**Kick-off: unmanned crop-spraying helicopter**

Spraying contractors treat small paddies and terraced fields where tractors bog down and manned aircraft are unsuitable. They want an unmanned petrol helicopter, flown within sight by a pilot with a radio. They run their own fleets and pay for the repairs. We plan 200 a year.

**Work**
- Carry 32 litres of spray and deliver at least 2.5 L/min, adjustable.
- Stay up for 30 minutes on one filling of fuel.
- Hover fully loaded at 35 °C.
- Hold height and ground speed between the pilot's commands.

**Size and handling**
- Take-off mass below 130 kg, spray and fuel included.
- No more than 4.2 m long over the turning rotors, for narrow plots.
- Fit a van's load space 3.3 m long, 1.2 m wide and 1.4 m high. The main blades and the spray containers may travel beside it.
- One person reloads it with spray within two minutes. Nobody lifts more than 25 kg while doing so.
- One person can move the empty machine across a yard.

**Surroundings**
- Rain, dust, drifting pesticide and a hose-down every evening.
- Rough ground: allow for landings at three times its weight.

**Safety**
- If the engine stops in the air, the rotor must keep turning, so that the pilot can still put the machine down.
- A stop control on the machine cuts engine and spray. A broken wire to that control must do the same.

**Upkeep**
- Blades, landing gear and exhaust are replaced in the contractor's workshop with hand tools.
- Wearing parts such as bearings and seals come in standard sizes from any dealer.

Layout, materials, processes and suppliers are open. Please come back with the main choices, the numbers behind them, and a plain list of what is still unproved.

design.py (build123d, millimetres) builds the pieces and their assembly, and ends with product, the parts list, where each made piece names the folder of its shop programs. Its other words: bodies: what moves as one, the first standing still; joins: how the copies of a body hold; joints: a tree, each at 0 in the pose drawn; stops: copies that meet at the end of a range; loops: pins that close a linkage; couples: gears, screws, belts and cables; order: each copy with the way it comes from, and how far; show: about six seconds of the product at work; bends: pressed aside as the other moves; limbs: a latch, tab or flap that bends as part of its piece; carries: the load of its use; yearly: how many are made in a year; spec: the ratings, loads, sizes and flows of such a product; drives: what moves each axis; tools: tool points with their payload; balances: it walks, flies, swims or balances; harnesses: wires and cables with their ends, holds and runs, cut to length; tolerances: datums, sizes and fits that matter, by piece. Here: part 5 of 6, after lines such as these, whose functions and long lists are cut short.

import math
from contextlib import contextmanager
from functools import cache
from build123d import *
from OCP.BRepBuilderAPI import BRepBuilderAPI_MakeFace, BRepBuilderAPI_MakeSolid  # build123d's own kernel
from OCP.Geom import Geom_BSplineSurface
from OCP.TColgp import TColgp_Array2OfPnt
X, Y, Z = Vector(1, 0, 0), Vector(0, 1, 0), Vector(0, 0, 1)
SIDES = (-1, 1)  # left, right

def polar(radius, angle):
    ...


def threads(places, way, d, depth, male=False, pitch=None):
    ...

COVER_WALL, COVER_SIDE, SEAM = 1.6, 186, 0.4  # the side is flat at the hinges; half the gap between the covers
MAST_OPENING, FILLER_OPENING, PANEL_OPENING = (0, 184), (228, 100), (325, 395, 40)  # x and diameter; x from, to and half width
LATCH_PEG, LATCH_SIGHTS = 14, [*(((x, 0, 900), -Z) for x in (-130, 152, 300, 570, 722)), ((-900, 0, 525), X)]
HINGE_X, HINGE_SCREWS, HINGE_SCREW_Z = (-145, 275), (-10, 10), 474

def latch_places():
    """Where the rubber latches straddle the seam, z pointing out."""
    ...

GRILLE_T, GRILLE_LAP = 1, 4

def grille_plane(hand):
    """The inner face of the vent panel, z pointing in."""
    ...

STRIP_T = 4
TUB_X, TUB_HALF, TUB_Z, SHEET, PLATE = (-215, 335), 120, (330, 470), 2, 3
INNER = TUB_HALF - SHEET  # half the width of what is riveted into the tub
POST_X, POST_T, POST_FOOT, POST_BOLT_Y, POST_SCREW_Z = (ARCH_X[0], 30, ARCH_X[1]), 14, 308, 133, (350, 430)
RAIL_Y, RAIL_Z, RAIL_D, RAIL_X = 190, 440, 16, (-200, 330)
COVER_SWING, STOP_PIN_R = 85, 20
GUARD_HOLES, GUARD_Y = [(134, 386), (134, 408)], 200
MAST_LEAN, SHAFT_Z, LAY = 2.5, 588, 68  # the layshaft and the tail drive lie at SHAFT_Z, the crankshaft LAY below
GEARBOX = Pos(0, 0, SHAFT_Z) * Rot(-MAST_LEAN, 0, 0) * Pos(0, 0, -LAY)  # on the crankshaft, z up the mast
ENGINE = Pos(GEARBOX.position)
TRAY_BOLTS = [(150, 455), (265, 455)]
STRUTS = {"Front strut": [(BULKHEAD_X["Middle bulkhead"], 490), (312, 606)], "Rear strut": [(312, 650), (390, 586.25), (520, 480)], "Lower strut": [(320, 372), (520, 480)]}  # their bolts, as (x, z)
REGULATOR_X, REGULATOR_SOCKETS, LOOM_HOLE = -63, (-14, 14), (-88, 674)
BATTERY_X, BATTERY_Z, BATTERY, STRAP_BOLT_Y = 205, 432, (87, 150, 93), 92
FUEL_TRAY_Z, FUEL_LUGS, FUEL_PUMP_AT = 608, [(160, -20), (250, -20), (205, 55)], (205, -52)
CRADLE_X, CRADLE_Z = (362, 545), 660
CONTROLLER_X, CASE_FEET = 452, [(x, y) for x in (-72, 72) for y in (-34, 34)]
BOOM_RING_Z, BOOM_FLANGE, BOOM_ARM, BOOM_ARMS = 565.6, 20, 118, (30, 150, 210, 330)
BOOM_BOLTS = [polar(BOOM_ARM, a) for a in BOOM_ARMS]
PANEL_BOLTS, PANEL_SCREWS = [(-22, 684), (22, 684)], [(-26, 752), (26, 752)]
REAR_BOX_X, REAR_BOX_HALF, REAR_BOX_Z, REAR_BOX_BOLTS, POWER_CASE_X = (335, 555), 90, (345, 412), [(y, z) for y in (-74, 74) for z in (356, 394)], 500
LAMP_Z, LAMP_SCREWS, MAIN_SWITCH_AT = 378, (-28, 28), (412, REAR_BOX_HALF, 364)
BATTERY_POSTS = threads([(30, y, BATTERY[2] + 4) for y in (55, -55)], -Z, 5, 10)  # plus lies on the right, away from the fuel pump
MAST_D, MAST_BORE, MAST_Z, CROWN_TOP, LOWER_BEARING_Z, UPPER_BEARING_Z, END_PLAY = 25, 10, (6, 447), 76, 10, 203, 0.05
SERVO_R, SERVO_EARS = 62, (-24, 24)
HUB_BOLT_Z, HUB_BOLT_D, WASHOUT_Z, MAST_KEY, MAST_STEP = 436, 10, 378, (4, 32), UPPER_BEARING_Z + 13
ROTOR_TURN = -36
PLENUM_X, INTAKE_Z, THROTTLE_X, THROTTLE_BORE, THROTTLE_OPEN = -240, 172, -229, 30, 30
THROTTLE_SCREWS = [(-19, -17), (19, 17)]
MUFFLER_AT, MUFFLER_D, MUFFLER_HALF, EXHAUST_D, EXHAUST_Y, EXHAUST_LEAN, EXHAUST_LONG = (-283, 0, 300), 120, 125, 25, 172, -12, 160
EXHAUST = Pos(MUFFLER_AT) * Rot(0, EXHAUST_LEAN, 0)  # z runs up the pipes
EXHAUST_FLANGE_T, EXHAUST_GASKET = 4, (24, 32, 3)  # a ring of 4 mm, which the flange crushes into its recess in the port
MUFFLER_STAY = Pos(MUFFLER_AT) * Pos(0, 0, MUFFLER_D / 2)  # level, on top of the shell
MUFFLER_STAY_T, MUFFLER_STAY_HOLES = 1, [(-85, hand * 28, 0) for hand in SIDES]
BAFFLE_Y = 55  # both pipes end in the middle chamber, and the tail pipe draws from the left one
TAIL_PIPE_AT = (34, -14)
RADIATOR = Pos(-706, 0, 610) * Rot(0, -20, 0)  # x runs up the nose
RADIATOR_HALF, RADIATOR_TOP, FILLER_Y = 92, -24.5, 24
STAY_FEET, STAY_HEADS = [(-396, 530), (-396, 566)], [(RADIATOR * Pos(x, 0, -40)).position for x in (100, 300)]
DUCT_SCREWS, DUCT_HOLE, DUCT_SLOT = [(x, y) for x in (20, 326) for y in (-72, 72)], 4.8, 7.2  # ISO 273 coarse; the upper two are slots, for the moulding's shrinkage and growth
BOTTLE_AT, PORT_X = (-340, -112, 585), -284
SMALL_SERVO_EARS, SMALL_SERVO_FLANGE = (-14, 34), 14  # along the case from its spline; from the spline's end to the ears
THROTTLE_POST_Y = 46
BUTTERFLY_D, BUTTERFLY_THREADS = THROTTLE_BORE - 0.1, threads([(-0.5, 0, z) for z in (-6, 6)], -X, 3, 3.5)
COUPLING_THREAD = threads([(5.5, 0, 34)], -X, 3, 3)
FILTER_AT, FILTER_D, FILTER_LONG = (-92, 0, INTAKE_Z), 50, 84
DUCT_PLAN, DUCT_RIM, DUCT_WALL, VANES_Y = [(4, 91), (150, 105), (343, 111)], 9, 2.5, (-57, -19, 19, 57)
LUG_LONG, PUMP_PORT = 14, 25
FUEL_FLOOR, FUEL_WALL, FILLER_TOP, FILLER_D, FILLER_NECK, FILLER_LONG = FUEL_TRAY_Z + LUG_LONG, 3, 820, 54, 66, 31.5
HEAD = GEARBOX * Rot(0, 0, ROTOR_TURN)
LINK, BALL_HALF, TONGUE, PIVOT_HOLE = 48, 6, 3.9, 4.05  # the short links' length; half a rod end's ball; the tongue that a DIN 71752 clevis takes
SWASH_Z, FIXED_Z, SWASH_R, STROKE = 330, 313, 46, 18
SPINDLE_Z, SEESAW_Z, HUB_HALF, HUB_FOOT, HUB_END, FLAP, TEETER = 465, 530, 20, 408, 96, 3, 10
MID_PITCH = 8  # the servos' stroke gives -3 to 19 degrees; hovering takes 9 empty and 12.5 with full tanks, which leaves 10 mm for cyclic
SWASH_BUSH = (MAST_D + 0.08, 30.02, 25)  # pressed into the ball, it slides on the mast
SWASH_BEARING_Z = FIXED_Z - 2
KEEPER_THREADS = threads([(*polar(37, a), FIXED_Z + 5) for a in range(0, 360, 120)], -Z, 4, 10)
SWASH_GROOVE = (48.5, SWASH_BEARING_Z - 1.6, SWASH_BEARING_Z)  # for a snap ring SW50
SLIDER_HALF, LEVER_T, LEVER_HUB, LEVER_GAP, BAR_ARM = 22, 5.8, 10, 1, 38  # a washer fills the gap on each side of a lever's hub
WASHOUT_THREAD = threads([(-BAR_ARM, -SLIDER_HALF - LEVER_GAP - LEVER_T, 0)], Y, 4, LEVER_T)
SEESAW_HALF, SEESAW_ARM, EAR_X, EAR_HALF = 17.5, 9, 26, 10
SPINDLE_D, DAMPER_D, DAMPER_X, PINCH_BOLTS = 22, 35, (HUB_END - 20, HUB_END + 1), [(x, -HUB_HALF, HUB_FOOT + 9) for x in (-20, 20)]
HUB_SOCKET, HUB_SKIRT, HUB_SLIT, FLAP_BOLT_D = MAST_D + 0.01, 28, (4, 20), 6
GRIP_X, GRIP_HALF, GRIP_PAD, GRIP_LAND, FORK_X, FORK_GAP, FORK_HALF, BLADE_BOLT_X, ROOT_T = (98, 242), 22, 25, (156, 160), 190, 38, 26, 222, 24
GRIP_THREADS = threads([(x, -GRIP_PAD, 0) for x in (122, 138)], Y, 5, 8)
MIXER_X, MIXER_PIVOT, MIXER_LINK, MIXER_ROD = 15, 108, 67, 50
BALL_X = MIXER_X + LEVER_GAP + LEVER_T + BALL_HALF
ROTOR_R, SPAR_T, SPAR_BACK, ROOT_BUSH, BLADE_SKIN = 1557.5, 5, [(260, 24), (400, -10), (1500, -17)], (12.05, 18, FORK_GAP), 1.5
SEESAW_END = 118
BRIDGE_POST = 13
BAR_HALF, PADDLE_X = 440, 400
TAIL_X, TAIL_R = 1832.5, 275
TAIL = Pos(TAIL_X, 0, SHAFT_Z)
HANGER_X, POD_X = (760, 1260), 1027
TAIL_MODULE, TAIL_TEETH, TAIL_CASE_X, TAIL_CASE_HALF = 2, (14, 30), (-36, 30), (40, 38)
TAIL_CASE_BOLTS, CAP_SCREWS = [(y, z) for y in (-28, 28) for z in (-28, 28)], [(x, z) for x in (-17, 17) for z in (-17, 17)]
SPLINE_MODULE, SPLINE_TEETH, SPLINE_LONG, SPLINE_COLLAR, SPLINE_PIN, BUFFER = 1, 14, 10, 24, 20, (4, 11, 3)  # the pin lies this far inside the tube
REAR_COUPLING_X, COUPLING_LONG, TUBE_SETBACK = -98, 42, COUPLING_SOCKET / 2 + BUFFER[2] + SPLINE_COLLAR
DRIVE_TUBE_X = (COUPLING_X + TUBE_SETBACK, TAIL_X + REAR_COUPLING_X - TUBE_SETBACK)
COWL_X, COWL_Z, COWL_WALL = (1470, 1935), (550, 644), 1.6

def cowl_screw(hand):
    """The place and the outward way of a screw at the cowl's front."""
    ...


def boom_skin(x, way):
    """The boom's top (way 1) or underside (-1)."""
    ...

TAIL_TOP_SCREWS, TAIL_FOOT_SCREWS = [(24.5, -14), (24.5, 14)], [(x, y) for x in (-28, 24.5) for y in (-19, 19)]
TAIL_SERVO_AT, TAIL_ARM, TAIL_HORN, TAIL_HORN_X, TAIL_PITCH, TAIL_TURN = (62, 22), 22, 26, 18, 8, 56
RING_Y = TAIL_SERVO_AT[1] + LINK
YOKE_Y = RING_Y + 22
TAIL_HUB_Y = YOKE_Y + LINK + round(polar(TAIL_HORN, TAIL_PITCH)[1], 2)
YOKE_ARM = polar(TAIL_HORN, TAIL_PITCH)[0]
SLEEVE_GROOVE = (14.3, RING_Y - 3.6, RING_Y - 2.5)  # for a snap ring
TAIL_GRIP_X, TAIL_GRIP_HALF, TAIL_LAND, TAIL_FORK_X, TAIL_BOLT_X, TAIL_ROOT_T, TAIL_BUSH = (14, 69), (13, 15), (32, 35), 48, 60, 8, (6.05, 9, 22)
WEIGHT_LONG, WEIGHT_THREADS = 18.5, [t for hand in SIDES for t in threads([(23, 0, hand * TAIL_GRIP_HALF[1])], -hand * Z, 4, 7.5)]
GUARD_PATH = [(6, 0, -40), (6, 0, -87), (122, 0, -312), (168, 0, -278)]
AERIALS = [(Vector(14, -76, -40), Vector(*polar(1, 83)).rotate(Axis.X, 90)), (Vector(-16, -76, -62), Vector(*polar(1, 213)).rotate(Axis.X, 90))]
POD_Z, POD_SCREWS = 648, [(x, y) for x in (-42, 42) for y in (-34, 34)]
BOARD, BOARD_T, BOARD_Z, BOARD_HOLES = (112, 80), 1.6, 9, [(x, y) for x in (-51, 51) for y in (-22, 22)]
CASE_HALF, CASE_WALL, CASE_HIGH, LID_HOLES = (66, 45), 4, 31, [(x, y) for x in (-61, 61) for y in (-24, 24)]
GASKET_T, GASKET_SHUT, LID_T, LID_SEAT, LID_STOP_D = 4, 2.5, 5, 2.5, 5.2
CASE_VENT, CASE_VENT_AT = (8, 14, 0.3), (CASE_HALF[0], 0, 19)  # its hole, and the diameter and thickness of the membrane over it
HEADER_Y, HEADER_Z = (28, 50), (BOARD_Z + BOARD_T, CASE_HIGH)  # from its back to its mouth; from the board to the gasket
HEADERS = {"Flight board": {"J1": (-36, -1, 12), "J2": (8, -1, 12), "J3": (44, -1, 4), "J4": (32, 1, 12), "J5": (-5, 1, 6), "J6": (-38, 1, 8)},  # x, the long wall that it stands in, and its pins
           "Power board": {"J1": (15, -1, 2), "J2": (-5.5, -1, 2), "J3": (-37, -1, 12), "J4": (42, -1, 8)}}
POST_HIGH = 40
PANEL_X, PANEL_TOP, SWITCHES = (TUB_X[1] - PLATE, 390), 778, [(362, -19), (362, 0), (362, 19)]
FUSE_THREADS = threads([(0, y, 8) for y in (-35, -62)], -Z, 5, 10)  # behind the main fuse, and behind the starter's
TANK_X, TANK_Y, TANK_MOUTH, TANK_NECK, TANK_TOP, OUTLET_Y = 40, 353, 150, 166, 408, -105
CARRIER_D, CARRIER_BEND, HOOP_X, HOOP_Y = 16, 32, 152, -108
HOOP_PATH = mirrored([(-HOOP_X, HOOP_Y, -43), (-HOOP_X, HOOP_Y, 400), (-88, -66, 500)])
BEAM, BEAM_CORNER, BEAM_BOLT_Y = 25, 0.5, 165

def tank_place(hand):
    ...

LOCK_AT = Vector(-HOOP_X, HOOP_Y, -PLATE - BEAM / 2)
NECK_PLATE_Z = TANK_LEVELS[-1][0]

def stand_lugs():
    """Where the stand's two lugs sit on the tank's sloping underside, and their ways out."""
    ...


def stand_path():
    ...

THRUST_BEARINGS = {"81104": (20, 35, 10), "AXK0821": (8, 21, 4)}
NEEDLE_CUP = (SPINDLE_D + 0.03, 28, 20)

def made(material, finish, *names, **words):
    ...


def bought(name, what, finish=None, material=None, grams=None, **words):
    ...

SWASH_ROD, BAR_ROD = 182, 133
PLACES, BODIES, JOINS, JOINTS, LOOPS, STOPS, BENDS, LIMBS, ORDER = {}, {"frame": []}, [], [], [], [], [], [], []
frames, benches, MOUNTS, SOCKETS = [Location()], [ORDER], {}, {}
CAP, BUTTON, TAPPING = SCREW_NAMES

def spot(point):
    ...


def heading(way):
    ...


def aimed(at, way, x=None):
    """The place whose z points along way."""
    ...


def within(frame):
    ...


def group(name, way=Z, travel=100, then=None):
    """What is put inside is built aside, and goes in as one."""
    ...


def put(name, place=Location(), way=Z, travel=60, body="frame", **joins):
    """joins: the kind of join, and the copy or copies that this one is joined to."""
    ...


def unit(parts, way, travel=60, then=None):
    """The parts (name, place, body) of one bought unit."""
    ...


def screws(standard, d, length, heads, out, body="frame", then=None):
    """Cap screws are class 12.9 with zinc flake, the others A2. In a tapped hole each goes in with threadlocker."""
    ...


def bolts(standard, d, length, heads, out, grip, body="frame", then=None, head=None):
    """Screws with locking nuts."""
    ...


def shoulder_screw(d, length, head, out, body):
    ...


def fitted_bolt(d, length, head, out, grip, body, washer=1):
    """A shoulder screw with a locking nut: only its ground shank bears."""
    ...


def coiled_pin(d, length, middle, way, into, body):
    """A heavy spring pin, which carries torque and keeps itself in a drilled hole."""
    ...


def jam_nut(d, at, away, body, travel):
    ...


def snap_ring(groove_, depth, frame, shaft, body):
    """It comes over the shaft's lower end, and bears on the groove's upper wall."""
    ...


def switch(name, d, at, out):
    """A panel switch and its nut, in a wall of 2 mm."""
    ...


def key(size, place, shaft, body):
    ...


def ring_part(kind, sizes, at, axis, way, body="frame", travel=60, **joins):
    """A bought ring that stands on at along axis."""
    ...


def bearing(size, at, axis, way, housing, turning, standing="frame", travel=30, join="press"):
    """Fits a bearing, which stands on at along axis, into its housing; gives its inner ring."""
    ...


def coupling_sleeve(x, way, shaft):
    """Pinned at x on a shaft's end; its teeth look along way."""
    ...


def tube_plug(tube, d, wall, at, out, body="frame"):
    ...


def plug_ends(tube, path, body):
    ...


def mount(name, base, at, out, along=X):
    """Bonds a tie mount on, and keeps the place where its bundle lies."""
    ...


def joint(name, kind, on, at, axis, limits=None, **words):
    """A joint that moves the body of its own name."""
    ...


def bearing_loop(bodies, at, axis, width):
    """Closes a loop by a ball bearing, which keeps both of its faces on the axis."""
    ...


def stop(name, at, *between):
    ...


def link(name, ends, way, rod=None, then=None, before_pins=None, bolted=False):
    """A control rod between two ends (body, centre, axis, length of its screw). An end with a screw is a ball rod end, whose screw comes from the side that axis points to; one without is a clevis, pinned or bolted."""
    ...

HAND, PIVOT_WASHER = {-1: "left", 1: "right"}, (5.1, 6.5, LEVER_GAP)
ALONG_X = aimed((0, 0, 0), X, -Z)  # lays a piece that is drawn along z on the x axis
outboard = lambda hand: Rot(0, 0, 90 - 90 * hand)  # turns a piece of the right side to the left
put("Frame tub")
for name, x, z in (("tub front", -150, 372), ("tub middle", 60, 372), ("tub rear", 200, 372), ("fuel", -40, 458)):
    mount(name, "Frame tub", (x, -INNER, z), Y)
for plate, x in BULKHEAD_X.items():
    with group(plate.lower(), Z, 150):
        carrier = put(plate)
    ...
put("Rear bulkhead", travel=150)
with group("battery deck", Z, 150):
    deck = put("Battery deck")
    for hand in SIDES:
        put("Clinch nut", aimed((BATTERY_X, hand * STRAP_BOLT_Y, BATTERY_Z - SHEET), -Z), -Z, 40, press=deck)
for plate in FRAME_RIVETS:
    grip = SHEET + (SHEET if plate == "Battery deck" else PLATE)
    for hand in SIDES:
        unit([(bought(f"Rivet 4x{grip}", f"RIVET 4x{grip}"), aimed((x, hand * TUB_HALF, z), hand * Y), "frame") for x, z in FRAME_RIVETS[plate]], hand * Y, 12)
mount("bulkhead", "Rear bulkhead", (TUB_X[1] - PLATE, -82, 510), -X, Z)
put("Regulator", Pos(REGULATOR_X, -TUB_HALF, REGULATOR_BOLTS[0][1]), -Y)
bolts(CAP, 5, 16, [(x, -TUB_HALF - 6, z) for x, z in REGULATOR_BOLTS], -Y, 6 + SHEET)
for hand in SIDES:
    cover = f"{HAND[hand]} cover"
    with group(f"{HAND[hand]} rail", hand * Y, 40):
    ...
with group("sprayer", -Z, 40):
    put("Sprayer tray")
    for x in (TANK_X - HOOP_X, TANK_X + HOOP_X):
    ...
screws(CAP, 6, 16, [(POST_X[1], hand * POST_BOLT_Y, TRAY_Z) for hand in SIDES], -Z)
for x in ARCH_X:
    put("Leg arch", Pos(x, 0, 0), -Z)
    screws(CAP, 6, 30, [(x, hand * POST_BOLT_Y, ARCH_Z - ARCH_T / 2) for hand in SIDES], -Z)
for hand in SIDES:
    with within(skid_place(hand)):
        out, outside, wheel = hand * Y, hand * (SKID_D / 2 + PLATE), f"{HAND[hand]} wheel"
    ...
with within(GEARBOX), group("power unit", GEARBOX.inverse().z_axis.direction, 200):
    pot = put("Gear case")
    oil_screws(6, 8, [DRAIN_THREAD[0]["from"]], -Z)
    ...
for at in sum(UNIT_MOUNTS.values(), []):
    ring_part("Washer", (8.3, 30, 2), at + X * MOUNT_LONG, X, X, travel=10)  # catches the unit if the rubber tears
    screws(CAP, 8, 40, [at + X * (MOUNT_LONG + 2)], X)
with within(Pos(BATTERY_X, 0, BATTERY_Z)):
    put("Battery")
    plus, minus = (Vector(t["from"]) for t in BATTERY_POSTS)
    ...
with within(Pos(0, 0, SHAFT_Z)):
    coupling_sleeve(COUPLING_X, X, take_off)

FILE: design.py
# Exhaust (TIG welded in a jig), cooling and intake
with within(EXHAUST):
    for hand in SIDES:
        ring_part("Exhaust gasket", EXHAUST_GASKET, (0, hand * EXHAUST_Y, EXHAUST_LONG), Z, -Z, travel=10)
    with group("exhaust", -Z, 60):
        shell = put("Muffler shell", aimed((0, -MUFFLER_HALF, 0), Y))
        for hand in SIDES:
            put("Muffler baffle", Pos(0, hand * BAFFLE_Y - 0.5, 0), hand * Y, 90, weld=shell)  # the pipes slide in them as they warm
        for hand, name in zip(SIDES, ("Muffler end", "Muffler outlet end")):
            end = put(name, Pos(0, hand * (MUFFLER_HALF + 0.5) - 0.5, 0), hand * Y, weld=shell)
            down = put("Exhaust pipe", outboard(hand), hand * Y, 100, weld=end)
            put("Exhaust flange", Pos(0, hand * EXHAUST_Y, EXHAUST_LONG - EXHAUST_FLANGE_T), weld=down)
        put("Tail pipe", Pos(TAIL_PIPE_AT[0], 0, TAIL_PIPE_AT[1]), Y, 240, weld=end)
        put("Muffler stay", EXHAUST.inverse() * MUFFLER_STAY, weld=shell)
    screws(CAP, 6, 16, [(x, hand * EXHAUST_Y, EXHAUST_LONG - EXHAUST_FLANGE_T) for hand in SIDES for x in (-23, 23)], -Z)
with within(MUFFLER_STAY):
    screws(CAP, 6, 12, MUFFLER_STAY_HOLES, -Z)
for hand in SIDES:
    put(f"{HAND[hand].title()} muffler guard", way=hand * Y)
    screws(CAP, 5, 12, [(POST_X[0] - POST_T / 2 - SHEET, hand * y, z) for y, z in GUARD_HOLES], -X)
with within(ENGINE * Pos(0, 0, INTAKE_Z)):
    with group("throttle", X, 30):
        put("Throttle body")
        on_shaft = Pos(THROTTLE_X, 0, 0) * Rot(0, THROTTLE_OPEN, 0) * aimed((0, 0, 0), Y, -X)
        with within(on_shaft):
            put("Throttle shaft", body="throttle")
            put("Butterfly", way=X.rotate(Axis.Z, -THROTTLE_OPEN), travel=30, body="throttle")
            screws(BUTTON, 3, 4, [(0.5, 0, t["from"][2]) for t in BUTTERFLY_THREADS], X, "throttle")
        place = aimed((THROTTLE_X, THROTTLE_POST_Y - SMALL_SERVO_FLANGE, 0), Y, Z)
        unit([("Rotary servo", place, "frame"), ("Rotary servo spline", place, "throttle")], Y)
        with within(on_shaft):
            put(bought("Set screw M3x3", "ISO4026 M3x3"), aimed((6, 0, COUPLING_THREAD[0]["from"][2]), X), X, 8, "throttle")
        screws(BUTTON, 4, 10, [(THROTTLE_X, THROTTLE_POST_Y + 2.5, z) for z in SMALL_SERVO_EARS], Y)
    for p, away in zip(THROTTLE_SCREWS, (-Y, Z)):
        screws(CAP, 4, 30, [(PLENUM_X + 22, *p)], X, then=[away * 200])
    put("Intake sleeve", aimed((-212, 0, 0), X), X, 30, clamp="Throttle body-1")
    joint("throttle", "hinge", "frame", (THROTTLE_X, 0, 0), Y, [2 - THROTTLE_OPEN, 82 - THROTTLE_OPEN])
put("Coolant bottle", Pos(BOTTLE_AT))
screws(CAP, 5, 12, [Vector(BOTTLE_AT) + Vector(0, 34, 3)], Z)
put("Lower coolant hose", way=-X, travel=30, clamp=["Engine-1", "Radiator-1"])
put("Upper coolant hose", travel=30, clamp=["Engine-1", "Radiator-1"])
with within(RADIATOR):
    put("Radiator")
for hand in SIDES:
    put("Radiator stay", Pos(0, hand * (RADIATOR_HALF + SHEET / 2), 0), hand * Y, 20)
    screws(BUTTON, 5, 12, [(x, hand * (RADIATOR_HALF + SHEET), z) for x, z in STAY_FEET + [(p.X, p.Z) for p in STAY_HEADS]], hand * Y)
with within(RADIATOR):
    with group("duct"):
        duct = put("Inlet duct")
        put("Nose scoop", way=-X, glue=duct)
        put("Duct hood", way=X, glue=duct)
    screws(BUTTON, 4, 10, [(*p, RADIATOR_TOP + DUCT_WALL) for p in DUCT_SCREWS], Z)


def grip_retainer(body, carrier, thrust, seat, screw):
    """Holds a blade grip on its spindle along x: a roller thrust bearing on the grip's land, backed over its whole track by a thick washer and a screw."""
    _, outside, high = THRUST_BEARINGS[thrust]
    d, length, thick = screw
    what = (f"roller thrust bearing {thrust} with its washers, " + "x".join(map(str, THRUST_BEARINGS[thrust])), "steel", "bearing steel 100Cr6")
    unit([(bought(f"Thrust {thrust} {part}", *what), aimed((seat + k * high / 2, 0, 0), X), owner) for k, (part, owner) in enumerate((("seat", body), ("washer", carrier)))], X, 100)
    ring_part("Washer", (d + 0.3, outside - 1, thick), (seat + high, 0, 0), X, X, carrier, 100)
    screws(CAP, d, length, [(seat + high + thick, 0, 0)], X, carrier)
    joint(body, "hinge", carrier, (seat - 18, 0, 0), -X)


def blade_root(bush, x, root, d, into, body):
    """The steel bush that the fork clamps, and a plate bonded on each face of the root."""
    ring_part("Spacer", bush, (x, 0, -bush[2] / 2), Z, Z, body, glue=into)
    for hand in SIDES:
        ring_part("Root plate", (bush[1] + 0.1, d, (bush[2] - root) / 2), (x, 0, hand * root / 2), hand * Z, hand * Z, body, 20, glue=into[0])


def lever(name, place, body, carrier, face, out):
    """A lever on two ball bearings, whose inner rings a shoulder screw holds against a face of its carrier."""
    at = lambda depth: Vector(face) + out * (LEVER_GAP + depth)
    with group(body, out, 20):
        arm = put(name, place, body=body)
        bearing("MR105", at(0), out, -out, arm, carrier, body, 8)
        ring_part("Spacer", (5.1, 6.5, LEVER_HUB - 8), at(4), out, out, carrier, 10)
        bearing("MR105", at(LEVER_HUB - 4), out, out, arm, carrier, body, 8)
        ring_part("Washer", PIVOT_WASHER, at(LEVER_HUB), out, out, carrier, 5)
        shoulder_screw(5, LEVER_HUB + 2 * LEVER_GAP, at(LEVER_HUB + LEVER_GAP), out, carrier)
        ring_part("Washer", PIVOT_WASHER, face, out, -out, carrier, 8)


def pitch_slider():
    with group("pitch slider", Y, 100):
        collar = put("Pitch ring", Pos(0, RING_Y, 0), body="pitch ring")
        seat = bearing("6802", (0, RING_Y - 2.5, 0), Y, Y, collar, "tail slider", "pitch ring", join="glue")
        sleeve = put("Pitch sleeve", aimed((0, 0, 0), Y), Y, 20, "tail slider", press=seat)
        snap_ring(SLEEVE_GROOVE, 1.5, aimed((0, 0, 0), Y), sleeve, "tail slider")
        put("Pitch yoke", Pos(0, YOKE_Y, 0) * TAIL_ROTOR, Y, 20, "tail slider", press=sleeve)
    joint("tail slider", "slide", "tail rotor", (0, RING_Y + 10, 0), Y)


# Tail boom and tail rotor
TAIL_ROTOR = Rot(0, TAIL_TURN, 0) * aimed((0, 0, 0), -Y, X)  # x along the blades, z the way of the thrust
with group("tail boom", X, 260):
    boom = put("Tail boom")
    for x, name in zip(HANGER_X[::-1], ("Rear hanger", "Front hanger")):
        with group(name.lower(), -X, x - 300):
            bearing("6804", (x, 0, SHAFT_Z), X, -X, put(name, glue=boom), "tail drive", join="glue")
    put("Boom ring", aimed((TUB_X[1], 0, BOOM_RING_Z), X, Y), -X, 30, glue=boom)
    with within(TAIL), group("tail input", X, 120):
        plug = put("Boom plug", ALONG_X, glue=boom)
        with group("tail input shaft", -X, 80):
            stub = put("Tail input shaft", ALONG_X, body="tail drive")
            JOINS.append([bearing("6003", (-82, 0, 0), X, -X, plug, "tail drive", travel=50), stub, "press"])
        JOINS.append([bearing("6001", (-44, 0, 0), X, X, plug, "tail drive"), stub, "press"])  # pressed on both rings, with the shaft's end on the anvil
        wheel = put("Tail bevel wheel", aimed((0, 0, 0), X, -Y), X, 30, "tail drive")
        coiled_pin(4, 24, (-28, 0, 0), Z, [stub, wheel], "tail drive")
        coupling_sleeve(REAR_COUPLING_X, -X, stub)
    with group("tail drive", -X, 1500):  # it slides through the hangers, and draws out again once the boom is unbolted
        tube = put("Drive tube", Pos(DRIVE_TUBE_X[0], 0, SHAFT_Z) * ALONG_X, body="tail drive")
        for x, way in zip(DRIVE_TUBE_X, (X, -X)):
            mouth = Vector(x, 0, SHAFT_Z)
            spline = put("Drive spline", aimed(mouth - way * SPLINE_COLLAR, way, Z), -way, 40, "tail drive", glue=tube)
            coiled_pin(4, 19, mouth + way * SPLINE_PIN, Y, [tube, spline], "tail drive")
    for at, out in map(cowl_screw, SIDES):
        put(bought("Well nut", "rubber well nut M4", "black rubber", "rubber CR", 2, threads=threads([(0, 0, 0)], -Z, 4, 13)), aimed(at - out * COWL_WALL, out), out, 20, press=boom)  # it bulges behind the wall as its screw draws
screws(CAP, 8, 20, [(TUB_X[1] - PLATE, y, BOOM_RING_Z + z) for y, z in BOOM_BOLTS], -X)
with within(TAIL):
    rear = TAIL_CASE_X[1]
    put("Tail gear case", way=X)
    mount("tail case", "Tail gear case", (-12, -16, TAIL_CASE_HALF[1]), Z)
    put("Tail servo bracket", way=X)
    for z, shelf in ((-28, 0), (28, SHEET)):
        screws(CAP, 4, 80, [(rear + shelf, *p) for p in TAIL_CASE_BOLTS if p[1] == z], X)
    with group("tail shaft", -Y, 210):
        tail_shaft = put("Tail shaft", TAIL_ROTOR, body="tail rotor")
        pinion = put("Tail bevel pinion", aimed((0, 0, 0), Y, X), -Y, 40, "tail rotor")
        coiled_pin(4, 20, (0, -36.5, 0), Z, [tail_shaft, pinion], "tail rotor")
        ring_part("Spacer", (12.1, 15, 64), (0, -22, 0), Y, Y, "tail rotor", 190)
    for hand in SIDES:
        with group(f"{HAND[hand]} tail cap", hand * Y, 130):
            cap = put("Tail bearing cap", aimed((0, 0, 0), hand * Y, X))
            JOINS.append([bearing("6901", (0, hand * 42, 0), hand * Y, -hand * Y, cap, "tail rotor"), tail_shaft, "press"])
        screws(CAP, 4, 12, [(x, hand * 45, z) for x, z in CAP_SCREWS], hand * Y)
    joint("tail rotor", "hinge", "frame", (0, 45, 0), Y)
    with within(Pos(*TAIL_SERVO_AT, 0)):
        unit([("Rotary servo", Rot(0, 0, -90), "frame"), ("Rotary servo spline", Location(), "tail servo")], Z)
        bolts(BUTTON, 4, 10, [(0, -ear, SMALL_SERVO_FLANGE + 2.5) for ear in SMALL_SERVO_EARS], Z, 2.5 + SHEET)
        put("Servo arm", way=-Z, travel=15, body="tail servo")
        ring_part("Washer", (3.2, 9, 1), (0, 0, -TONGUE / 2), -Z, -Z, "tail servo", 5)
        screws(BUTTON, 3, 8, [(0, 0, -TONGUE / 2 - 1)], -Z, "tail servo")
        joint("tail servo", "hinge", "frame", (0, 0, 8), Z, [-22, 18])  # -10 to 24 degrees of pitch
    reach = TAIL_SERVO_AT[0] - TAIL_ARM
    link("tail servo link", [("tail servo", (reach, TAIL_SERVO_AT[1], 0), -Z, 0), ("pitch ring", (reach, RING_Y, 0), -Z, 0)], Y, before_pins=pitch_slider)
    bearing_loop(["pitch ring", "tail slider"], (0, RING_Y - 2.5, 0), Y, 5)
    joint("pitch ring", "hinge", "tail servo link", (reach, RING_Y, 0), Z)
    with within(Pos(0, TAIL_HUB_Y, 0) * TAIL_ROTOR):
        tail_hub = put("Tail hub", ALONG_X, -Z, 30, "tail rotor")
        coiled_pin(4, 20, (0, 0, 0), Y, [tail_hub, tail_shaft], "tail rotor")
        for k in (1, 2):
            with within(Rot(0, 0, 180 * (k - 1))):
                blade = f"tail pitch {k}"
                with within(Rot(-TAIL_PITCH, 0, 0)):
                    with group(blade, X, 80):
                        grip = put("Tail grip", body=blade)
                        bearing("688", (TAIL_LAND[0], 0, 0), -X, -X, grip, "tail rotor", blade)
                        ring_part("Spacer", (13.5, 15.9, 8), (TAIL_GRIP_X[0] + 5, 0, 0), X, -X, blade)
                        bearing("688", (TAIL_GRIP_X[0], 0, 0), X, -X, grip, "tail rotor", blade)
                        for hand, t in zip(SIDES, WEIGHT_THREADS):
                            put("Pitch weight", aimed(t["from"], hand * Z), hand * Z, 10, blade)
                            screws(CAP, 4, 25, [Vector(t["from"]) + Z * hand * WEIGHT_LONG], hand * Z, blade)
                    grip_retainer(blade, "tail rotor", "AXK0821", TAIL_LAND[1], (5, 12, 3))
                    with group(f"tail blade {k}", X, 40):
                        blade_root(TAIL_BUSH, TAIL_BOLT_X, TAIL_ROOT_T, 20, [put("Tail blade", body=blade)], blade)
                    fitted_bolt(6, 2 * TAIL_GRIP_HALF[1], (TAIL_BOLT_X, 0, -TAIL_GRIP_HALF[1]), -Z, 2 * TAIL_GRIP_HALF[1], blade)
                link(f"tail link {k}", [("tail slider", (TAIL_HORN_X, -YOKE_ARM, TAIL_HUB_Y - YOKE_Y), X, 0), (blade, (TAIL_HORN_X, -YOKE_ARM, polar(TAIL_HORN, TAIL_PITCH)[1]), X, 0)], -Y, bolted=True)
    bracket = put("Tail bracket", way=-Z)
    for p in TAIL_FOOT_SCREWS:
        ring_part("Washer", (4.3, 12, 1), (*p, -TAIL_CASE_HALF[1] - 12), -Z, -Z, travel=20)
    screws(CAP, 4, 20, [(*p, -TAIL_CASE_HALF[1] - 13) for p in TAIL_FOOT_SCREWS], -Z)
    tube_plug(put("Tail guard", way=-Z, travel=40, glue=bracket), 14, 1.5, GUARD_PATH[-1], Vector(GUARD_PATH[-1]) - Vector(GUARD_PATH[-2]))
    for mouth, way in AERIALS:
        put("Aerial", aimed(mouth, way, way.cross(Y) if way.Z > 0 else Y), way, 20, glue=bracket)
put("Rotor label", glue=boom)
put("Pod saddle", glue=boom)
put("Satellite pod", Pos(POD_X, 0, POD_Z))
screws(TAPPING, 4.2, 13, [(POD_X + x, y, POD_Z + 3) for x, y in POD_SCREWS], Z)

# Fuel tank
with group("fuel tank", Z, 260):
    tank = put("Fuel tank")
    put("Filler ring", Pos(FILLER_OPENING[0], 0, FILLER_TOP - FILLER_LONG), weld=tank)
    for p in FUEL_LUGS:
        put("Tank lug", aimed((*p, FUEL_FLOOR), -Z), -Z, weld=tank)
    grommet = put("Pump grommet", Pos(*FUEL_PUMP_AT, FUEL_FLOOR + FUEL_WALL / 2), -Z, 10, snap=tank)
    put("Fuel pump", Pos(*FUEL_PUMP_AT, FUEL_FLOOR), -Z, 90, press=grommet)
    put("Fuel tray", way=-Z)
    mount("starter", "Fuel tray", (160, 100, FUEL_TRAY_Z - SHEET), -Z)
    mount("under tank", "Fuel tray", (205, -104, FUEL_TRAY_Z - SHEET), -Z)
    screws(TAPPING, 4.2, 13, [(*p, FUEL_TRAY_Z - SHEET) for p in FUEL_LUGS], -Z)
    put("Fuel cap", Pos(FILLER_OPENING[0], 0, FILLER_TOP))
for hand in SIDES:
    for x, z in TRAY_BOLTS:
        bolts(BUTTON, 5, 12, [(x, hand * TUB_HALF, z)], hand * Y, 2 * SHEET, then=[(BATTERY_X - x, 0, 60), hand * Y * 200])

# Swashplate; the rear link is hinged on its servo, which keeps the lower ring from turning
with within(GEARBOX):
    with group("swashplate", Z, 160):
        lower = put("Lower swash ring", body="lower swash ring")
        seat = bearing("6810", (0, 0, SWASH_BEARING_Z), Z, Z, lower, "swashplate", "lower swash ring")
        for t in KEEPER_THREADS:
            ring_part("Washer", (4.3, 12, 1), t["from"], Z, Z, "lower swash ring", 5)
        screws(BUTTON, 4, 10, [Vector(t["from"]) + Z for t in KEEPER_THREADS], Z, "lower swash ring")
        upper = put("Upper swash ring", Rot(0, 0, ROTOR_TURN), body="swashplate", press=seat)
        snap_ring(SWASH_GROOVE, 2.3, Location(), upper, "swashplate")
        seat, ball = unit([("Swash ball seat", Pos(0, 0, SWASH_Z), "swashplate"), ("Swash ball", Pos(0, 0, SWASH_Z), "collective")], Z)
        JOINS.append([seat, upper, "glue"])  # with retaining compound
        ring_part("Bush", SWASH_BUSH, (0, 0, SWASH_Z - SWASH_BUSH[2] / 2), Z, Z, "collective", press=ball)
    joint("collective", "slide", "rotor", (0, 0, SWASH_Z), Z)
    joint("swashplate", "ball", "collective", (0, 0, SWASH_Z), Z)
    for k, side_ in enumerate((0, 1, -1)):
        with within(Rot(0, 0, 120 * k)):
            link(f"servo link {k + 1}", [(f"servo {k + 1}", (SERVO_R, 0, FIXED_Z - LINK), Y * (side_ or 1), 22 * abs(side_)), ("lower swash ring", (SERVO_R, 0, FIXED_Z), X, 20)], X)
        if not k:
            bearing_loop(["lower swash ring", "swashplate"], (0, 0, SWASH_BEARING_Z), Z, 7)
            joint("lower swash ring", "ball", "servo link 1", (SERVO_R, 0, FIXED_Z), X)

# Rotor head
HALVES = [(k + 1, Rot(0, 0, 180 * k)) for k in range(2)]

with within(HEAD):
    boot = put("Lower mast boot", Pos(0, 0, SWASH_Z + 9), Z, 130, "washout", glue="Washout slider-1")
    key(MAST_KEY, Pos(MAST_D / 2, 0, WASHOUT_Z), mast, "rotor")
    with within(Pos(0, 0, WASHOUT_Z)):
        slider = put("Washout slider", travel=100, body="washout")
        joint("washout", "slide", "rotor", (0, 0, 0), Z)
        BENDS += [[boot, upper], [boot, "Swash ball seat-1"], [boot, "Swash ball-1"], [put("Upper mast boot", Pos(0, 0, 9), Z, 80, "washout", glue=slider), "Rotor hub-1"]]
        for k, half in HALVES:
            with within(half):
                lever("Washout arm", Location(), f"washout arm {k}", "washout", (0, -SLIDER_HALF, 0), -Y)
                joint(f"washout arm {k}", "hinge", "washout", (0, -SLIDER_HALF - 3, 0), Y)
                link(f"washout link {k}", [(f"washout arm {k}", (SWASH_R, 0, 0), Y, 0), ("swashplate", (SWASH_R, 0, SWASH_Z - WASHOUT_Z), X, 20)], X)
    hub = put("Rotor hub", body="rotor")
    fitted_bolt(HUB_BOLT_D, 2 * HUB_HALF, (0, HUB_HALF, HUB_BOLT_Z), Y, 2 * HUB_HALF, "rotor")
    BENDS += [["Upper mast boot-1", bolt] for bolt in bolts(CAP, 8, 50, PINCH_BOLTS, -Y, 2 * HUB_HALF, "rotor")]  # the bellows fold up under the clamp
    with within(Pos(0, 0, SPINDLE_Z)):
        spindle = put("Blade spindle", ALONG_X, X, 280, "flap")
        fitted_bolt(FLAP_BOLT_D, 2 * HUB_HALF, (0, HUB_HALF, 0), Y, 2 * HUB_HALF, "rotor")
        joint("flap", "hinge", "rotor", (0, 0, 0), Y, [-FLAP, FLAP], holds_by=["Flap damper-1", spindle])
        for k, half in HALVES:
            with within(half):
                put("Flap damper", aimed((DAMPER_X[0], 0, 0), X), X, 100, "rotor", press=hub)
                ring_part("Washer", (SPINDLE_D + 0.1, 28, 1), (DAMPER_X[1], 0, 0), X, X, "flap", 100)
                with within(Rot(-MID_PITCH, 0, 0)):
                    with group(f"pitch {k}", X, 80):
                        grip, cup = put("Blade grip", body=f"pitch {k}"), NEEDLE_CUP[2]
                        put("Needle bearing", aimed((GRIP_LAND[0], 0, 0), -X), -X, 70, f"pitch {k}", press=grip)
                        ring_part("Spacer", (25, 27.9, GRIP_LAND[0] - GRIP_X[0] - 2 * cup), (GRIP_X[0] + cup, 0, 0), X, -X, f"pitch {k}")
                        put("Needle bearing", aimed((GRIP_X[0], 0, 0), X), -X, 30, f"pitch {k}", press=grip)
                    grip_retainer(f"pitch {k}", "flap", "81104", GRIP_LAND[1], (10, 25, 4))
                    put("Grip cap", aimed((FORK_X - 5, 0, 0), X), X, 70, f"pitch {k}", press=grip)
                    put("Pitch horn", way=-Y, body=f"pitch {k}")
                    screws(CAP, 5, 16, [Vector(t["from"]) - Y * 9 for t in GRIP_THREADS], -Y, f"pitch {k}")
    with within(Pos(0, 0, SEESAW_Z)):
        with group("seesaw", Z, 50):
            seesaw = put("Seesaw", body="seesaw")
            for hand in SIDES:
                ring_part("Bush", (8.05, 12, 10), (0, hand * SEESAW_END, 0), -hand * Y, hand * Y, "seesaw", press=seesaw)
        for out in (X, -X):
            ring_part("Washer", PIVOT_WASHER, out * SEESAW_HALF, out, out, "seesaw", 15)
            bearing("685", out * (SEESAW_HALF + LEVER_GAP), out, out, hub, "seesaw", "rotor", 15)
            shoulder_screw(5, 6, out * (SEESAW_HALF + 6), out, "seesaw")
        bridge = put("Bar bridge", body="paddles")
        bar = put("Stabiliser bar", aimed((0, BAR_HALF, 0), Y, Z), Y, 600, "paddles")
        coiled_pin(3, 32, (0, 0, 9), Z, [bridge, bar], "paddles")
        joint("seesaw", "hinge", "rotor", (0, 0, 0), X, [-TEETER, TEETER], holds_by="load")  # it teeters freely, and its own spin keeps it level
        joint("paddles", "hinge", "seesaw", (0, 0, 0), Y)
        for end in SIDES:
            stop("seesaw", end * TEETER, seesaw, hub)
            stop("flap", end * FLAP, spindle, hub)
    for k, half in HALVES:
        with within(half):
            mixer, horn = f"mixer {k}", polar(MIXER_LINK, MID_PITCH)
            lever("Mixing lever", Pos(MIXER_X + LEVER_GAP, -MIXER_PIVOT, SEESAW_Z), mixer, "seesaw", (MIXER_X, -MIXER_PIVOT, SEESAW_Z), X)
            joint(mixer, "hinge", "seesaw", (MIXER_X + 3, -MIXER_PIVOT, SEESAW_Z), X)
            link(f"swash rod {k}", [("swashplate", (0, -SWASH_R, SWASH_Z), -Y, 20), (mixer, (BALL_X, -MIXER_ROD, SEESAW_Z), X, 18)], X, ("Swash rod", SWASH_ROD), [X * 16, Z * 250])
            link(f"pitch link {k}", [(mixer, (BALL_X, -MIXER_LINK, SEESAW_Z), X, 18), (f"pitch {k}", (BALL_X, -horn[0], SPINDLE_Z + horn[1]), -X, 20)], -Y)
            link(f"bar rod {k}", [(f"washout arm {k}", Vector(WASHOUT_THREAD[0]["from"]) + Vector(0, -BALL_HALF, WASHOUT_Z), -Y, 18), ("paddles", (-BAR_ARM, -BRIDGE_POST - BALL_HALF, SEESAW_Z), -Y, 20)], -Y, ("Bar rod", BAR_ROD))
            jam_nut(8, (0, PADDLE_X, SEESAW_Z), -Y, "paddles", 50)
            put("Paddle", Pos(0, 0, SEESAW_Z) * Rot(0, 0, 90), Y, 50, "paddles")


def electronics(name, board):
    """The headers are bedded in the case's notches with polyurethane sealant, and the gasket runs on over them."""
    case = put(name)
    put("Case vent", Pos(CASE_VENT_AT), X, 20, glue=case)
    with group(board.lower(), Z, 40):
        card = put(board, Pos(0, 0, BOARD_Z))
        for ref, (x, hand, pins) in HEADERS[board].items():
            SOCKETS[board, ref] = put(f"Header {pins}", Pos(x, 0, 0) * outboard(hand), travel=20, solder=card, glue=case)
    screws(TAPPING, 2.9, 6.5, [(*p, BOARD_Z + BOARD_T) for p in BOARD_HOLES], Z)
    put("Case gasket", Pos(0, 0, CASE_HIGH))
    put("Case lid", Pos(0, 0, CASE_HIGH + GASKET_SHUT))
    screws(TAPPING, 2.9, 13, [(*p, CASE_HIGH + GASKET_SHUT + LID_SEAT) for p in LID_HOLES], Z)


# Electronics and struts
made("FR4", "green", "Flight board", "Power board")
CONTROLLER = Pos(CONTROLLER_X, 0, CRADLE_Z + POST_HIGH)
POWER_CASE = aimed((POWER_CASE_X, 0, REAR_BOX_Z[1] - SHEET), -Z, Y)
with group("controller"):
    put("Controller cradle")
    for name, at in (("left cradle", (378, -98)), ("right cradle", (530, 102)), ("pod", (530, 78)), ("panel", (380, 88))):
        mount(name, "Controller cradle", (*at, CRADLE_Z), Z)
    with within(CONTROLLER):
        for p in CASE_FEET:
            put("Damper post", Pos(*p, -POST_HIGH))
        screws(BUTTON, 4, 10, [(*p, -POST_HIGH - SHEET) for p in CASE_FEET], -Z)
        with group("flight controller"):
            electronics("Electronics case", "Flight board")
        screws(BUTTON, 4, 10, [(*p, 3) for p in CASE_FEET], Z)
for hand in SIDES:
    out = hand * Y
    on_side = lambda places, y: [(x, hand * y, z) for x, z in places]
    for name, ((x0, z0), *_, (x1, z1)) in STRUTS.items():
        put(name, aimed((x0, hand * (TUB_HALF if name == "Lower strut" else INNER), z0), out, (x1 - x0, 0, z1 - z0)), out, 15)
    screws(CAP, 5, 12, on_side(STRUTS["Front strut"][:1], TUB_HALF), out)
    bolts(CAP, 5, 12, on_side(STRUTS["Front strut"][1:] + STRUTS["Rear strut"][:1], TUB_HALF), out, SHEET + PLATE)
    bolts(CAP, 5, 12, on_side(STRUTS["Rear strut"][1:2], TUB_HALF), out, 2 * SHEET)
    for place, grip in zip(STRUTS["Lower strut"], (2 * SHEET + PLATE, 3 * SHEET)):
        bolts(CAP, 5, 16, on_side([place], TUB_HALF + SHEET), out, grip)
with group("panel", Z, 60):
    put("Control panel")
    for p, name in zip(SWITCHES, ("Panel switch", "Panel switch", "Stop switch")):
        switch(name, 12, (*p, PANEL_TOP), Z)
    put("Panel bracket", Pos(PANEL_X[0] - SHEET, 0, 0), -X)
    screws(TAPPING, 4.2, 13, [(PANEL_X[0] - SHEET, *p) for p in PANEL_SCREWS], -X)
bolts(BUTTON, 5, 12, [(TUB_X[1], *p) for p in PANEL_BOLTS], X, SHEET + PLATE)
put("Frame grommet", aimed((TUB_X[1] - PLATE / 2, *LOOM_HOLE), X), X, 12, snap="Rear bulkhead-1")
with group("rear box", X, 60):
    put("Rear box")
    for name, (y, *_) in zip(("battery", "charging", "main", "pumps"), HEADERS["Power board"].values()):
        mount(name, "Rear box", (378, y, REAR_BOX_Z[1] - SHEET), -Z)
    switch("Main switch", 19, MAIN_SWITCH_AT, Y)
    put("Warning lamp", Pos(REAR_BOX_X[1], 0, LAMP_Z), X)
    screws(BUTTON, 4, 10, [(REAR_BOX_X[1] - SHEET, y, LAMP_Z) for y in LAMP_SCREWS], -X)
    with within(POWER_CASE):
        with group("power unit case"):
            electronics("Power case", "Power board")
            mount("lamp", "Case lid", (20, 0, CASE_HIGH + GASKET_SHUT + 9), Z, Y)
        bolts(BUTTON, 4, 12, [(*p, -SHEET) for p in CASE_FEET], -Z, SHEET + 3)
bolts(BUTTON, 5, 12, [(TUB_X[1] + SHEET, *p) for p in REAR_BOX_BOLTS], X, SHEET + PLATE, then=[X * -42, Z * -30])

# What goes on over the wiring
with within(ENGINE), group("air cleaner", X, 14, [Y * -320]):
    air_box = put("Air box", clamp="Intake sleeve-1")
    put("Air filter", aimed(FILTER_AT, -X), X, 90, snap=air_box)
with group("tail cowl", Z, 120):
    cowl = put("Tail cowl")
    put("Tail fin", glue=cowl)
    put("Tail cap", Pos(0.1, 0, 0), X, glue=cowl)
screws(BUTTON, 4, 10, [(TAIL_X + x, y, COWL_Z[1]) for x, y in TAIL_TOP_SCREWS], Z)
for at, out in map(cowl_screw, SIDES):
    screws(BUTTON, 4, 16, [at + out * 0.05], out)

# Covers; the right half of each rubber latch is peeled up to open them
UNLATCHED = {f"latch {k + 1}": 75 for k in range(len(LATCH_SIGHTS))}
for hand in SIDES:
    cover = f"{HAND[hand]} cover"
    with group(cover, hand * Y, 320):
        shell = put(cover.capitalize(), body=cover)
        plane = grille_plane(hand)
        put("Vent grille", plane.location * (Location() if hand > 0 else Pos(0, 0, GRILLE_T) * Rot(180, 0, 0)), plane.z_dir, 10, cover, glue=shell)
        put(f"{HAND[hand].title()} intake funnel", way=-hand * Y, body=cover, glue=shell)
        put("Hinge strip", Pos(0, hand * (COVER_SIDE - COVER_WALL - STRIP_T / 2), 0), -hand * Y, 20, cover, glue=shell)  # with elastic polyurethane
    screws(BUTTON, 4, 10, [(x + dx, hand * COVER_SIDE, HINGE_SCREW_Z) for x in HINGE_X for dx in HINGE_SCREWS], hand * Y, cover)
    joint(cover, "hinge", "frame", (HINGE_X[0], hand * RAIL_Y, RAIL_Z), -hand * X, [0, COVER_SWING], holds_by=["Cover latch-1", "Right cover-1"], after=UNLATCHED)
for place, (name, angle) in zip(latch_places(), UNLATCHED.items()):
    latch = put("Cover latch", place, place.z_axis.direction, 20, "left cover", snap="Left cover-1")
    LIMBS.append({"name": name, "of": latch, "box": [[-14, -4, -8], [14, 23, 12]], "at": list((place * Pos(0, -4, 6)).position), "axis": list(place.x_axis.direction), "range": [0, angle]})

# Cassette tanks
for hand in SIDES:
    cassette = f"{HAND[hand]} tank"
    with within(tank_place(hand)):
        with group(cassette, Z, 60):
            tank = put("Spray tank", body=cassette)
            put("Neck ring", Pos(0, 0, NECK_PLATE_Z), body=cassette, weld=tank)
            for point, out in stand_lugs():
                put("Tank lug", aimed(point, out), out, 20, cassette, weld=tank)
            plug_ends(put("Tank stand", way=(0, 1, -1), travel=30, body=cassette), stand_path(), cassette)
            for point, out in stand_lugs():
                ring_part("Spacer", (4.3, 6, CARRIER_D), point + out * LUG_LONG, out, out, cassette, 20)
                screws(TAPPING, 4.2, 25, [point + out * (LUG_LONG + CARRIER_D)], out, cassette)
            put("Tank valve", Pos(0, OUTLET_Y, 0), -Z, 20, cassette, weld=tank)
            with group(f"{HAND[hand]} carrier", Z, 36, [Y * -240]):
                hoop = put("Carrier hoop", body=cassette)
                put("Neck plate", Pos(0, 0, NECK_PLATE_Z), -Z, 440, cassette, weld=hoop)  # TIG
                plug_ends(hoop, HOOP_PATH, cassette)
            put("Tank cap", Pos(0, 0, TANK_TOP), Z, 32, cassette)
        lock = f"{cassette} lock"
        put("Lock pin", aimed(LOCK_AT - X * (BEAM / 2), -X), -X, 35, lock)
        joint(lock, "slide", "frame", LOCK_AT, -X, [0, 40], loose=True)  # its sprung ball keeps it in until it is pulled
        joint(cassette, "slide", "frame", (0, OUTLET_Y, -10), Z, [0, 900], loose=True, after={"rotor": -45 - ROTOR_TURN, lock: 40})

# Main blades
for k, half in HALVES:
    with within(HEAD * Pos(0, 0, SPINDLE_Z) * half * Rot(-MID_PITCH, 0, 0)):
        with group(f"blade {k}", X, 70):
            spar = put("Blade spar", body=f"pitch {k}")
            skin = put("Main blade", body=f"pitch {k}", overmould=[spar, put("Blade core", body=f"pitch {k}", glue=spar)])
            blade_root(ROOT_BUSH, BLADE_BOLT_X, ROOT_T, 42, [skin, spar], f"pitch {k}")
        fitted_bolt(12, 50, (BLADE_BOLT_X, 0, FORK_HALF), Z, 2 * FORK_HALF, f"pitch {k}", 2)


# ---------------------------------------------------------------- wiring and hoses
# +BAT     12 V from the generator through its 20 A regulator, and from the battery through its 25 A fuse and the main switch; fused on the power board into:
# +ENGINE  10 A (6.1 drawn): engine controller, which feeds the fuel pump (main loom), injectors, coils and sensors (engine loom) and the starter's solenoid
# +SPRAY   10 A (6.6 drawn): the two spray pumps, each pulsed by a MOSFET, by the pump loom
#          Both hang on P-channel switches whose gate is held through the main switch's second pole and the stop switch: either one, or a broken lead, cuts engine and pumps.
# +SERVO   20 A (14.5 drawn): to the flight board by two pairs, where each servo has a fuse of its own: 5 A for the head servos (3.5 drawn), 3 A for the throttle servo (main loom)
#          and the tail servo (tail loom; 2 drawn); each servo has its own driver and position sensor
# +12V     2 A: the flight computer alone. Its converter gives +5V for the satellite pod, both receivers and the speed pickup, and +3V3 for controller, gyro, barometer, log and CAN
# +LAMP    1 A: warning lamp (pump loom)
# Inputs   rotor speed pickup (main loom); start, spray and stop switches (panel loom). The starter has its own 6 mm2 pair, behind a 50 A fuse on the battery's post.

supplied = lambda rail, *signals: [net for signal in signals for net in (rail or "+" + signal, "GND", signal)]
LINK_NETS = ["+SERVO", "GND"] * 2 + ["+12V", "GND", "PUMP_SIDE", "PUMP_CENTRE", "LAMP", "STOP"]
PLUGS = {  # the nets of each socket, from pin 1 on; spare ways take sealing pegs
    "Power board": {"J1": ["GND", "+BAT"], "J2": ["GND", "+BAT"], "J3": LINK_NETS + ["GND", "+ENGINE"], "J4": ["+SPRAY", "SIDE_LOW", "+SPRAY", "CENTRE_LOW", "+LAMP", "LAMP_LOW", "KEY", "STOP"]},
    "Flight board": {"J1": LINK_NETS + ["CAN_H", "CAN_L"], "J2": supplied(None, "SERVO1", "SERVO2", "SERVO3", "THROTTLE"), "J3": supplied("+5V_OUT", "RPM"),
                     "J4": supplied(None, "TAIL", "RADIO1", "RADIO2"), "J5": supplied("+5V_OUT", "GNSS_TX") + ["GNSS_RX", "PPS"], "J6": ["START", "GND", "SPRAY", "GND", "STOP", "GND"]},
    "Engine controller": {"supply": ["GND", "+ENGINE", "CAN_H", "CAN_L", "+FUEL", "GND"],
                          "loom": [net for load in ("INJECTOR1", "INJECTOR2", "COIL1", "COIL2") for net in ("+ENGINE", load + "_LOW")] + ["CRANK_A", "CRANK_B", "COOLANT", "GND", "+5V_SENSE", "GND", "AIR_PRESSURE", "AIR_HEAT"]}}
HARNESSES, DTP = [], dict(amps=25, mm2=6)  # size 12 contacts, in the DTP housings of 2 and 4 ways


def socket_on(board, ref):
    """The end in a board's header; plugs of one size are told apart by their keys."""
    pins = HEADERS[f"{board} board"][ref][2]
    return end_on(SOCKETS[f"{board} board", ref], f"Deutsch {pins}", (0, HEADER_Y[1], sum(HEADER_Z) / 2), Y, X, keyed="key " + "ABCDAB"[int(ref[1]) - 1], nets=PLUGS[f"{board} board"][ref], **(DTP if pins == 2 else {}))


def end_on(owner, by, at, out, row=None, **words):
    """An end given in the coordinates of the copy that it is on."""
    name, number = owner.rsplit("-", 1)
    with within(frames[-1].inverse() * PLACES[name][int(number) - 1]):
        return {"on": owner, "by": by, "at": spot(at), "out": heading(out), **({"row": heading(row)} if row else {}), **words}


def tie(owner, at, along):
    return {"tie": owner, "at": spot(at), "along": heading(along)}


def tied(hold, d):
    """A tie round a bundle of diameter d on one of the mounts."""
    owner, place = MOUNTS[hold]
    with within(place):
        return tie(owner, (0, 0, d / 2 + 0.3), X)


def taped(name, xs, way, d):
    """Holds that tape a bundle of diameter d along the tail boom's top (way 1) or underside (-1)."""
    return {f"{name}{k}": {"by": "tape", "on": "Tail boom-1", "at": list(boom_skin(x, way) + Z * way * (d / 2 + 0.3)), "along": list(X)} for k, x in enumerate(xs)}


def fork_at(at, along):
    return {"at": list(at), "along": heading(along)}


JACKETS = {"2x1.5": 6, "2x1": 5.3, "2x0.75": 4.9, "2x0.5": 4.2, "3x0.5": 4.4, "2x0.34": 3.8, "3x0.34": 3.9, "4x0.34": 4.3, "5x0.34": 4.7}  # diameters of the PTFE cables


def harness(name, ends, holds, runs, cores, after="@rear box"):
    """cores: (near end, first pin, far end, first pin, count, size, amps); the nets are those of the near end. A size in mm2 makes them one jacketed cable."""
    wires, cables, nets = [], [], {key: end.pop("nets", None) for key, end in ends.items()}
    for near, first, far, start, count, size, amps in cores:
        laid = []
        for k, net in enumerate(nets[near][first - 1:first - 1 + count]):
            colour = "red" if net[0] == "+" else "black" if net == "GND" or net.endswith("LOW") else ("white", "yellow", "blue", "green")[(first + k) % 4]
            laid.append([net, str(first + k), str(start + k), colour, amps if colour in ("red", "black") else 0.02])
        if f"{count}x{size}" in JACKETS:
            cables.append({"kind": f"{count}x{size} PTFE cable", "d": JACKETS[f"{count}x{size}"], "from": near, "to": far, "cores": laid})
        else:
            wires += [[net, f"{near}.{a}", f"{far}.{b}", f"{size} {colour}", current] for net, a, b, colour, current in laid]
    HARNESSES.append({"name": name, "after": after, "ends": ends, "holds": holds, "runs": runs, "wires": wires, "cables": cables})
    return wires


def hose(name, kind, d, a, b, run, after="@rear box", **holds):
    HARNESSES.append({"name": name, "after": after, "ends": {key: end_on(end[0], "fitting", *end[1:]) for key, end in (("a", a), ("b", b))}, "holds": holds,
                      "runs": [["a", *run, "b"]], "cables": [{"kind": kind, "d": d, "from": "a", "to": "b"}]})


def battery_ends(k, out):
    """The rings on the stud of fuse k and on the minus post."""
    return {"plus": end_on("Main fuse-1", "ring M5", FUSE_THREADS[k]["from"], out, Z, after="Main fuse-1"),
            "minus": end_on("Battery-1", "ring M5", Vector(BATTERY_POSTS[1]["from"]) + Z * 0.8 * k, out, Z, after="Main fuse-1")}


SERVO_LEAD, WEB_X = ((30, 0, 38), X, Y), TUB_X[1] - PLATE / 2
harness("Battery lead", {"board": socket_on("Power", "J1"), **battery_ends(0, X), "switch": end_on("Main switch-1", "lead", (0, -3, -20), -Z, X, pitch=6)}, {"box": tied("battery", 11.1), "fork": fork_at((296, 0, 470), Z)},
        [["board", 50, "box", 155, [WEB_X, 14, 386], "fork", 105, "plus"], ["fork", 110, "minus"], ["box", 150, [350, 18, 372], [390, 26, 356], "switch"]],
        [("board", 1, "minus", 1, 1, "AWG10 silicone", 22), ("board", 2, "switch", 2, 1, "AWG10 silicone", 22)]).append(["+CELL", "plus.1", "switch.1", "AWG10 silicone red", 22])
harness("Starter lead", {**battery_ends(1, -X), "starter": end_on("Starter motor-1", "lead", (-228, 58, 102), X, Y, pitch=7), "relay": end_on("Engine controller-1", "lead", (-228, 6, 92), X)},
        {"tray": tied("starter", 11), "lid": tied("right lid", 10), "front": fork_at((-160, 75, 625), -X)},
        [["plus", 180, [184, 20, 546], [190, 85, 570], "tray", 165, "lid", 175, "front", 74, "starter"], ["minus", 245, [170, -25, 540], [172, 50, 545], [188, 90, 575], "tray"], ["front", 110, "relay"]], [], "@fuel tank").extend(
    [["+STARTER", "plus.1", "starter.1", "6 mm2 silicone red", 35], ["GND", "minus.1", "starter.2", "6 mm2 silicone black", 35], ["CRANK", "relay.1", "starter.3", "AWG20 PTFE blue", 2]])
harness("Generator lead", {"generator": end_on("Engine-1", "lead", (-262, -58, -105), -Y, X), "regulator": end_on("Regulator-1", "Deutsch 4", (REGULATOR_SOCKETS[0], 8, 0), Y, X, **DTP)}, {"front": tied("tub front", 7.5)},
        [["generator", 155, [-225, -100, 380], "front", 105, "regulator"]], []).extend([f"PHASE{k}", f"generator.{k}", f"regulator.{k}", "AWG14 silicone yellow", 16] for k in (1, 2, 3))
harness("Charging loom", {"board": socket_on("Power", "J2"), "regulator": end_on("Regulator-1", "Deutsch 2", (REGULATOR_SOCKETS[1], 8, 0), Y, X, **DTP)},
        {"middle": tied("tub middle", 8), "rear": tied("tub rear", 8), "box": tied("charging", 9.2)},
        [["regulator", 135, "middle", 145, "rear", 235, [WEB_X, -10, 380], "box", 50, "board"]], [("board", 1, "regulator", 1, 2, "AWG12 silicone", 20)])
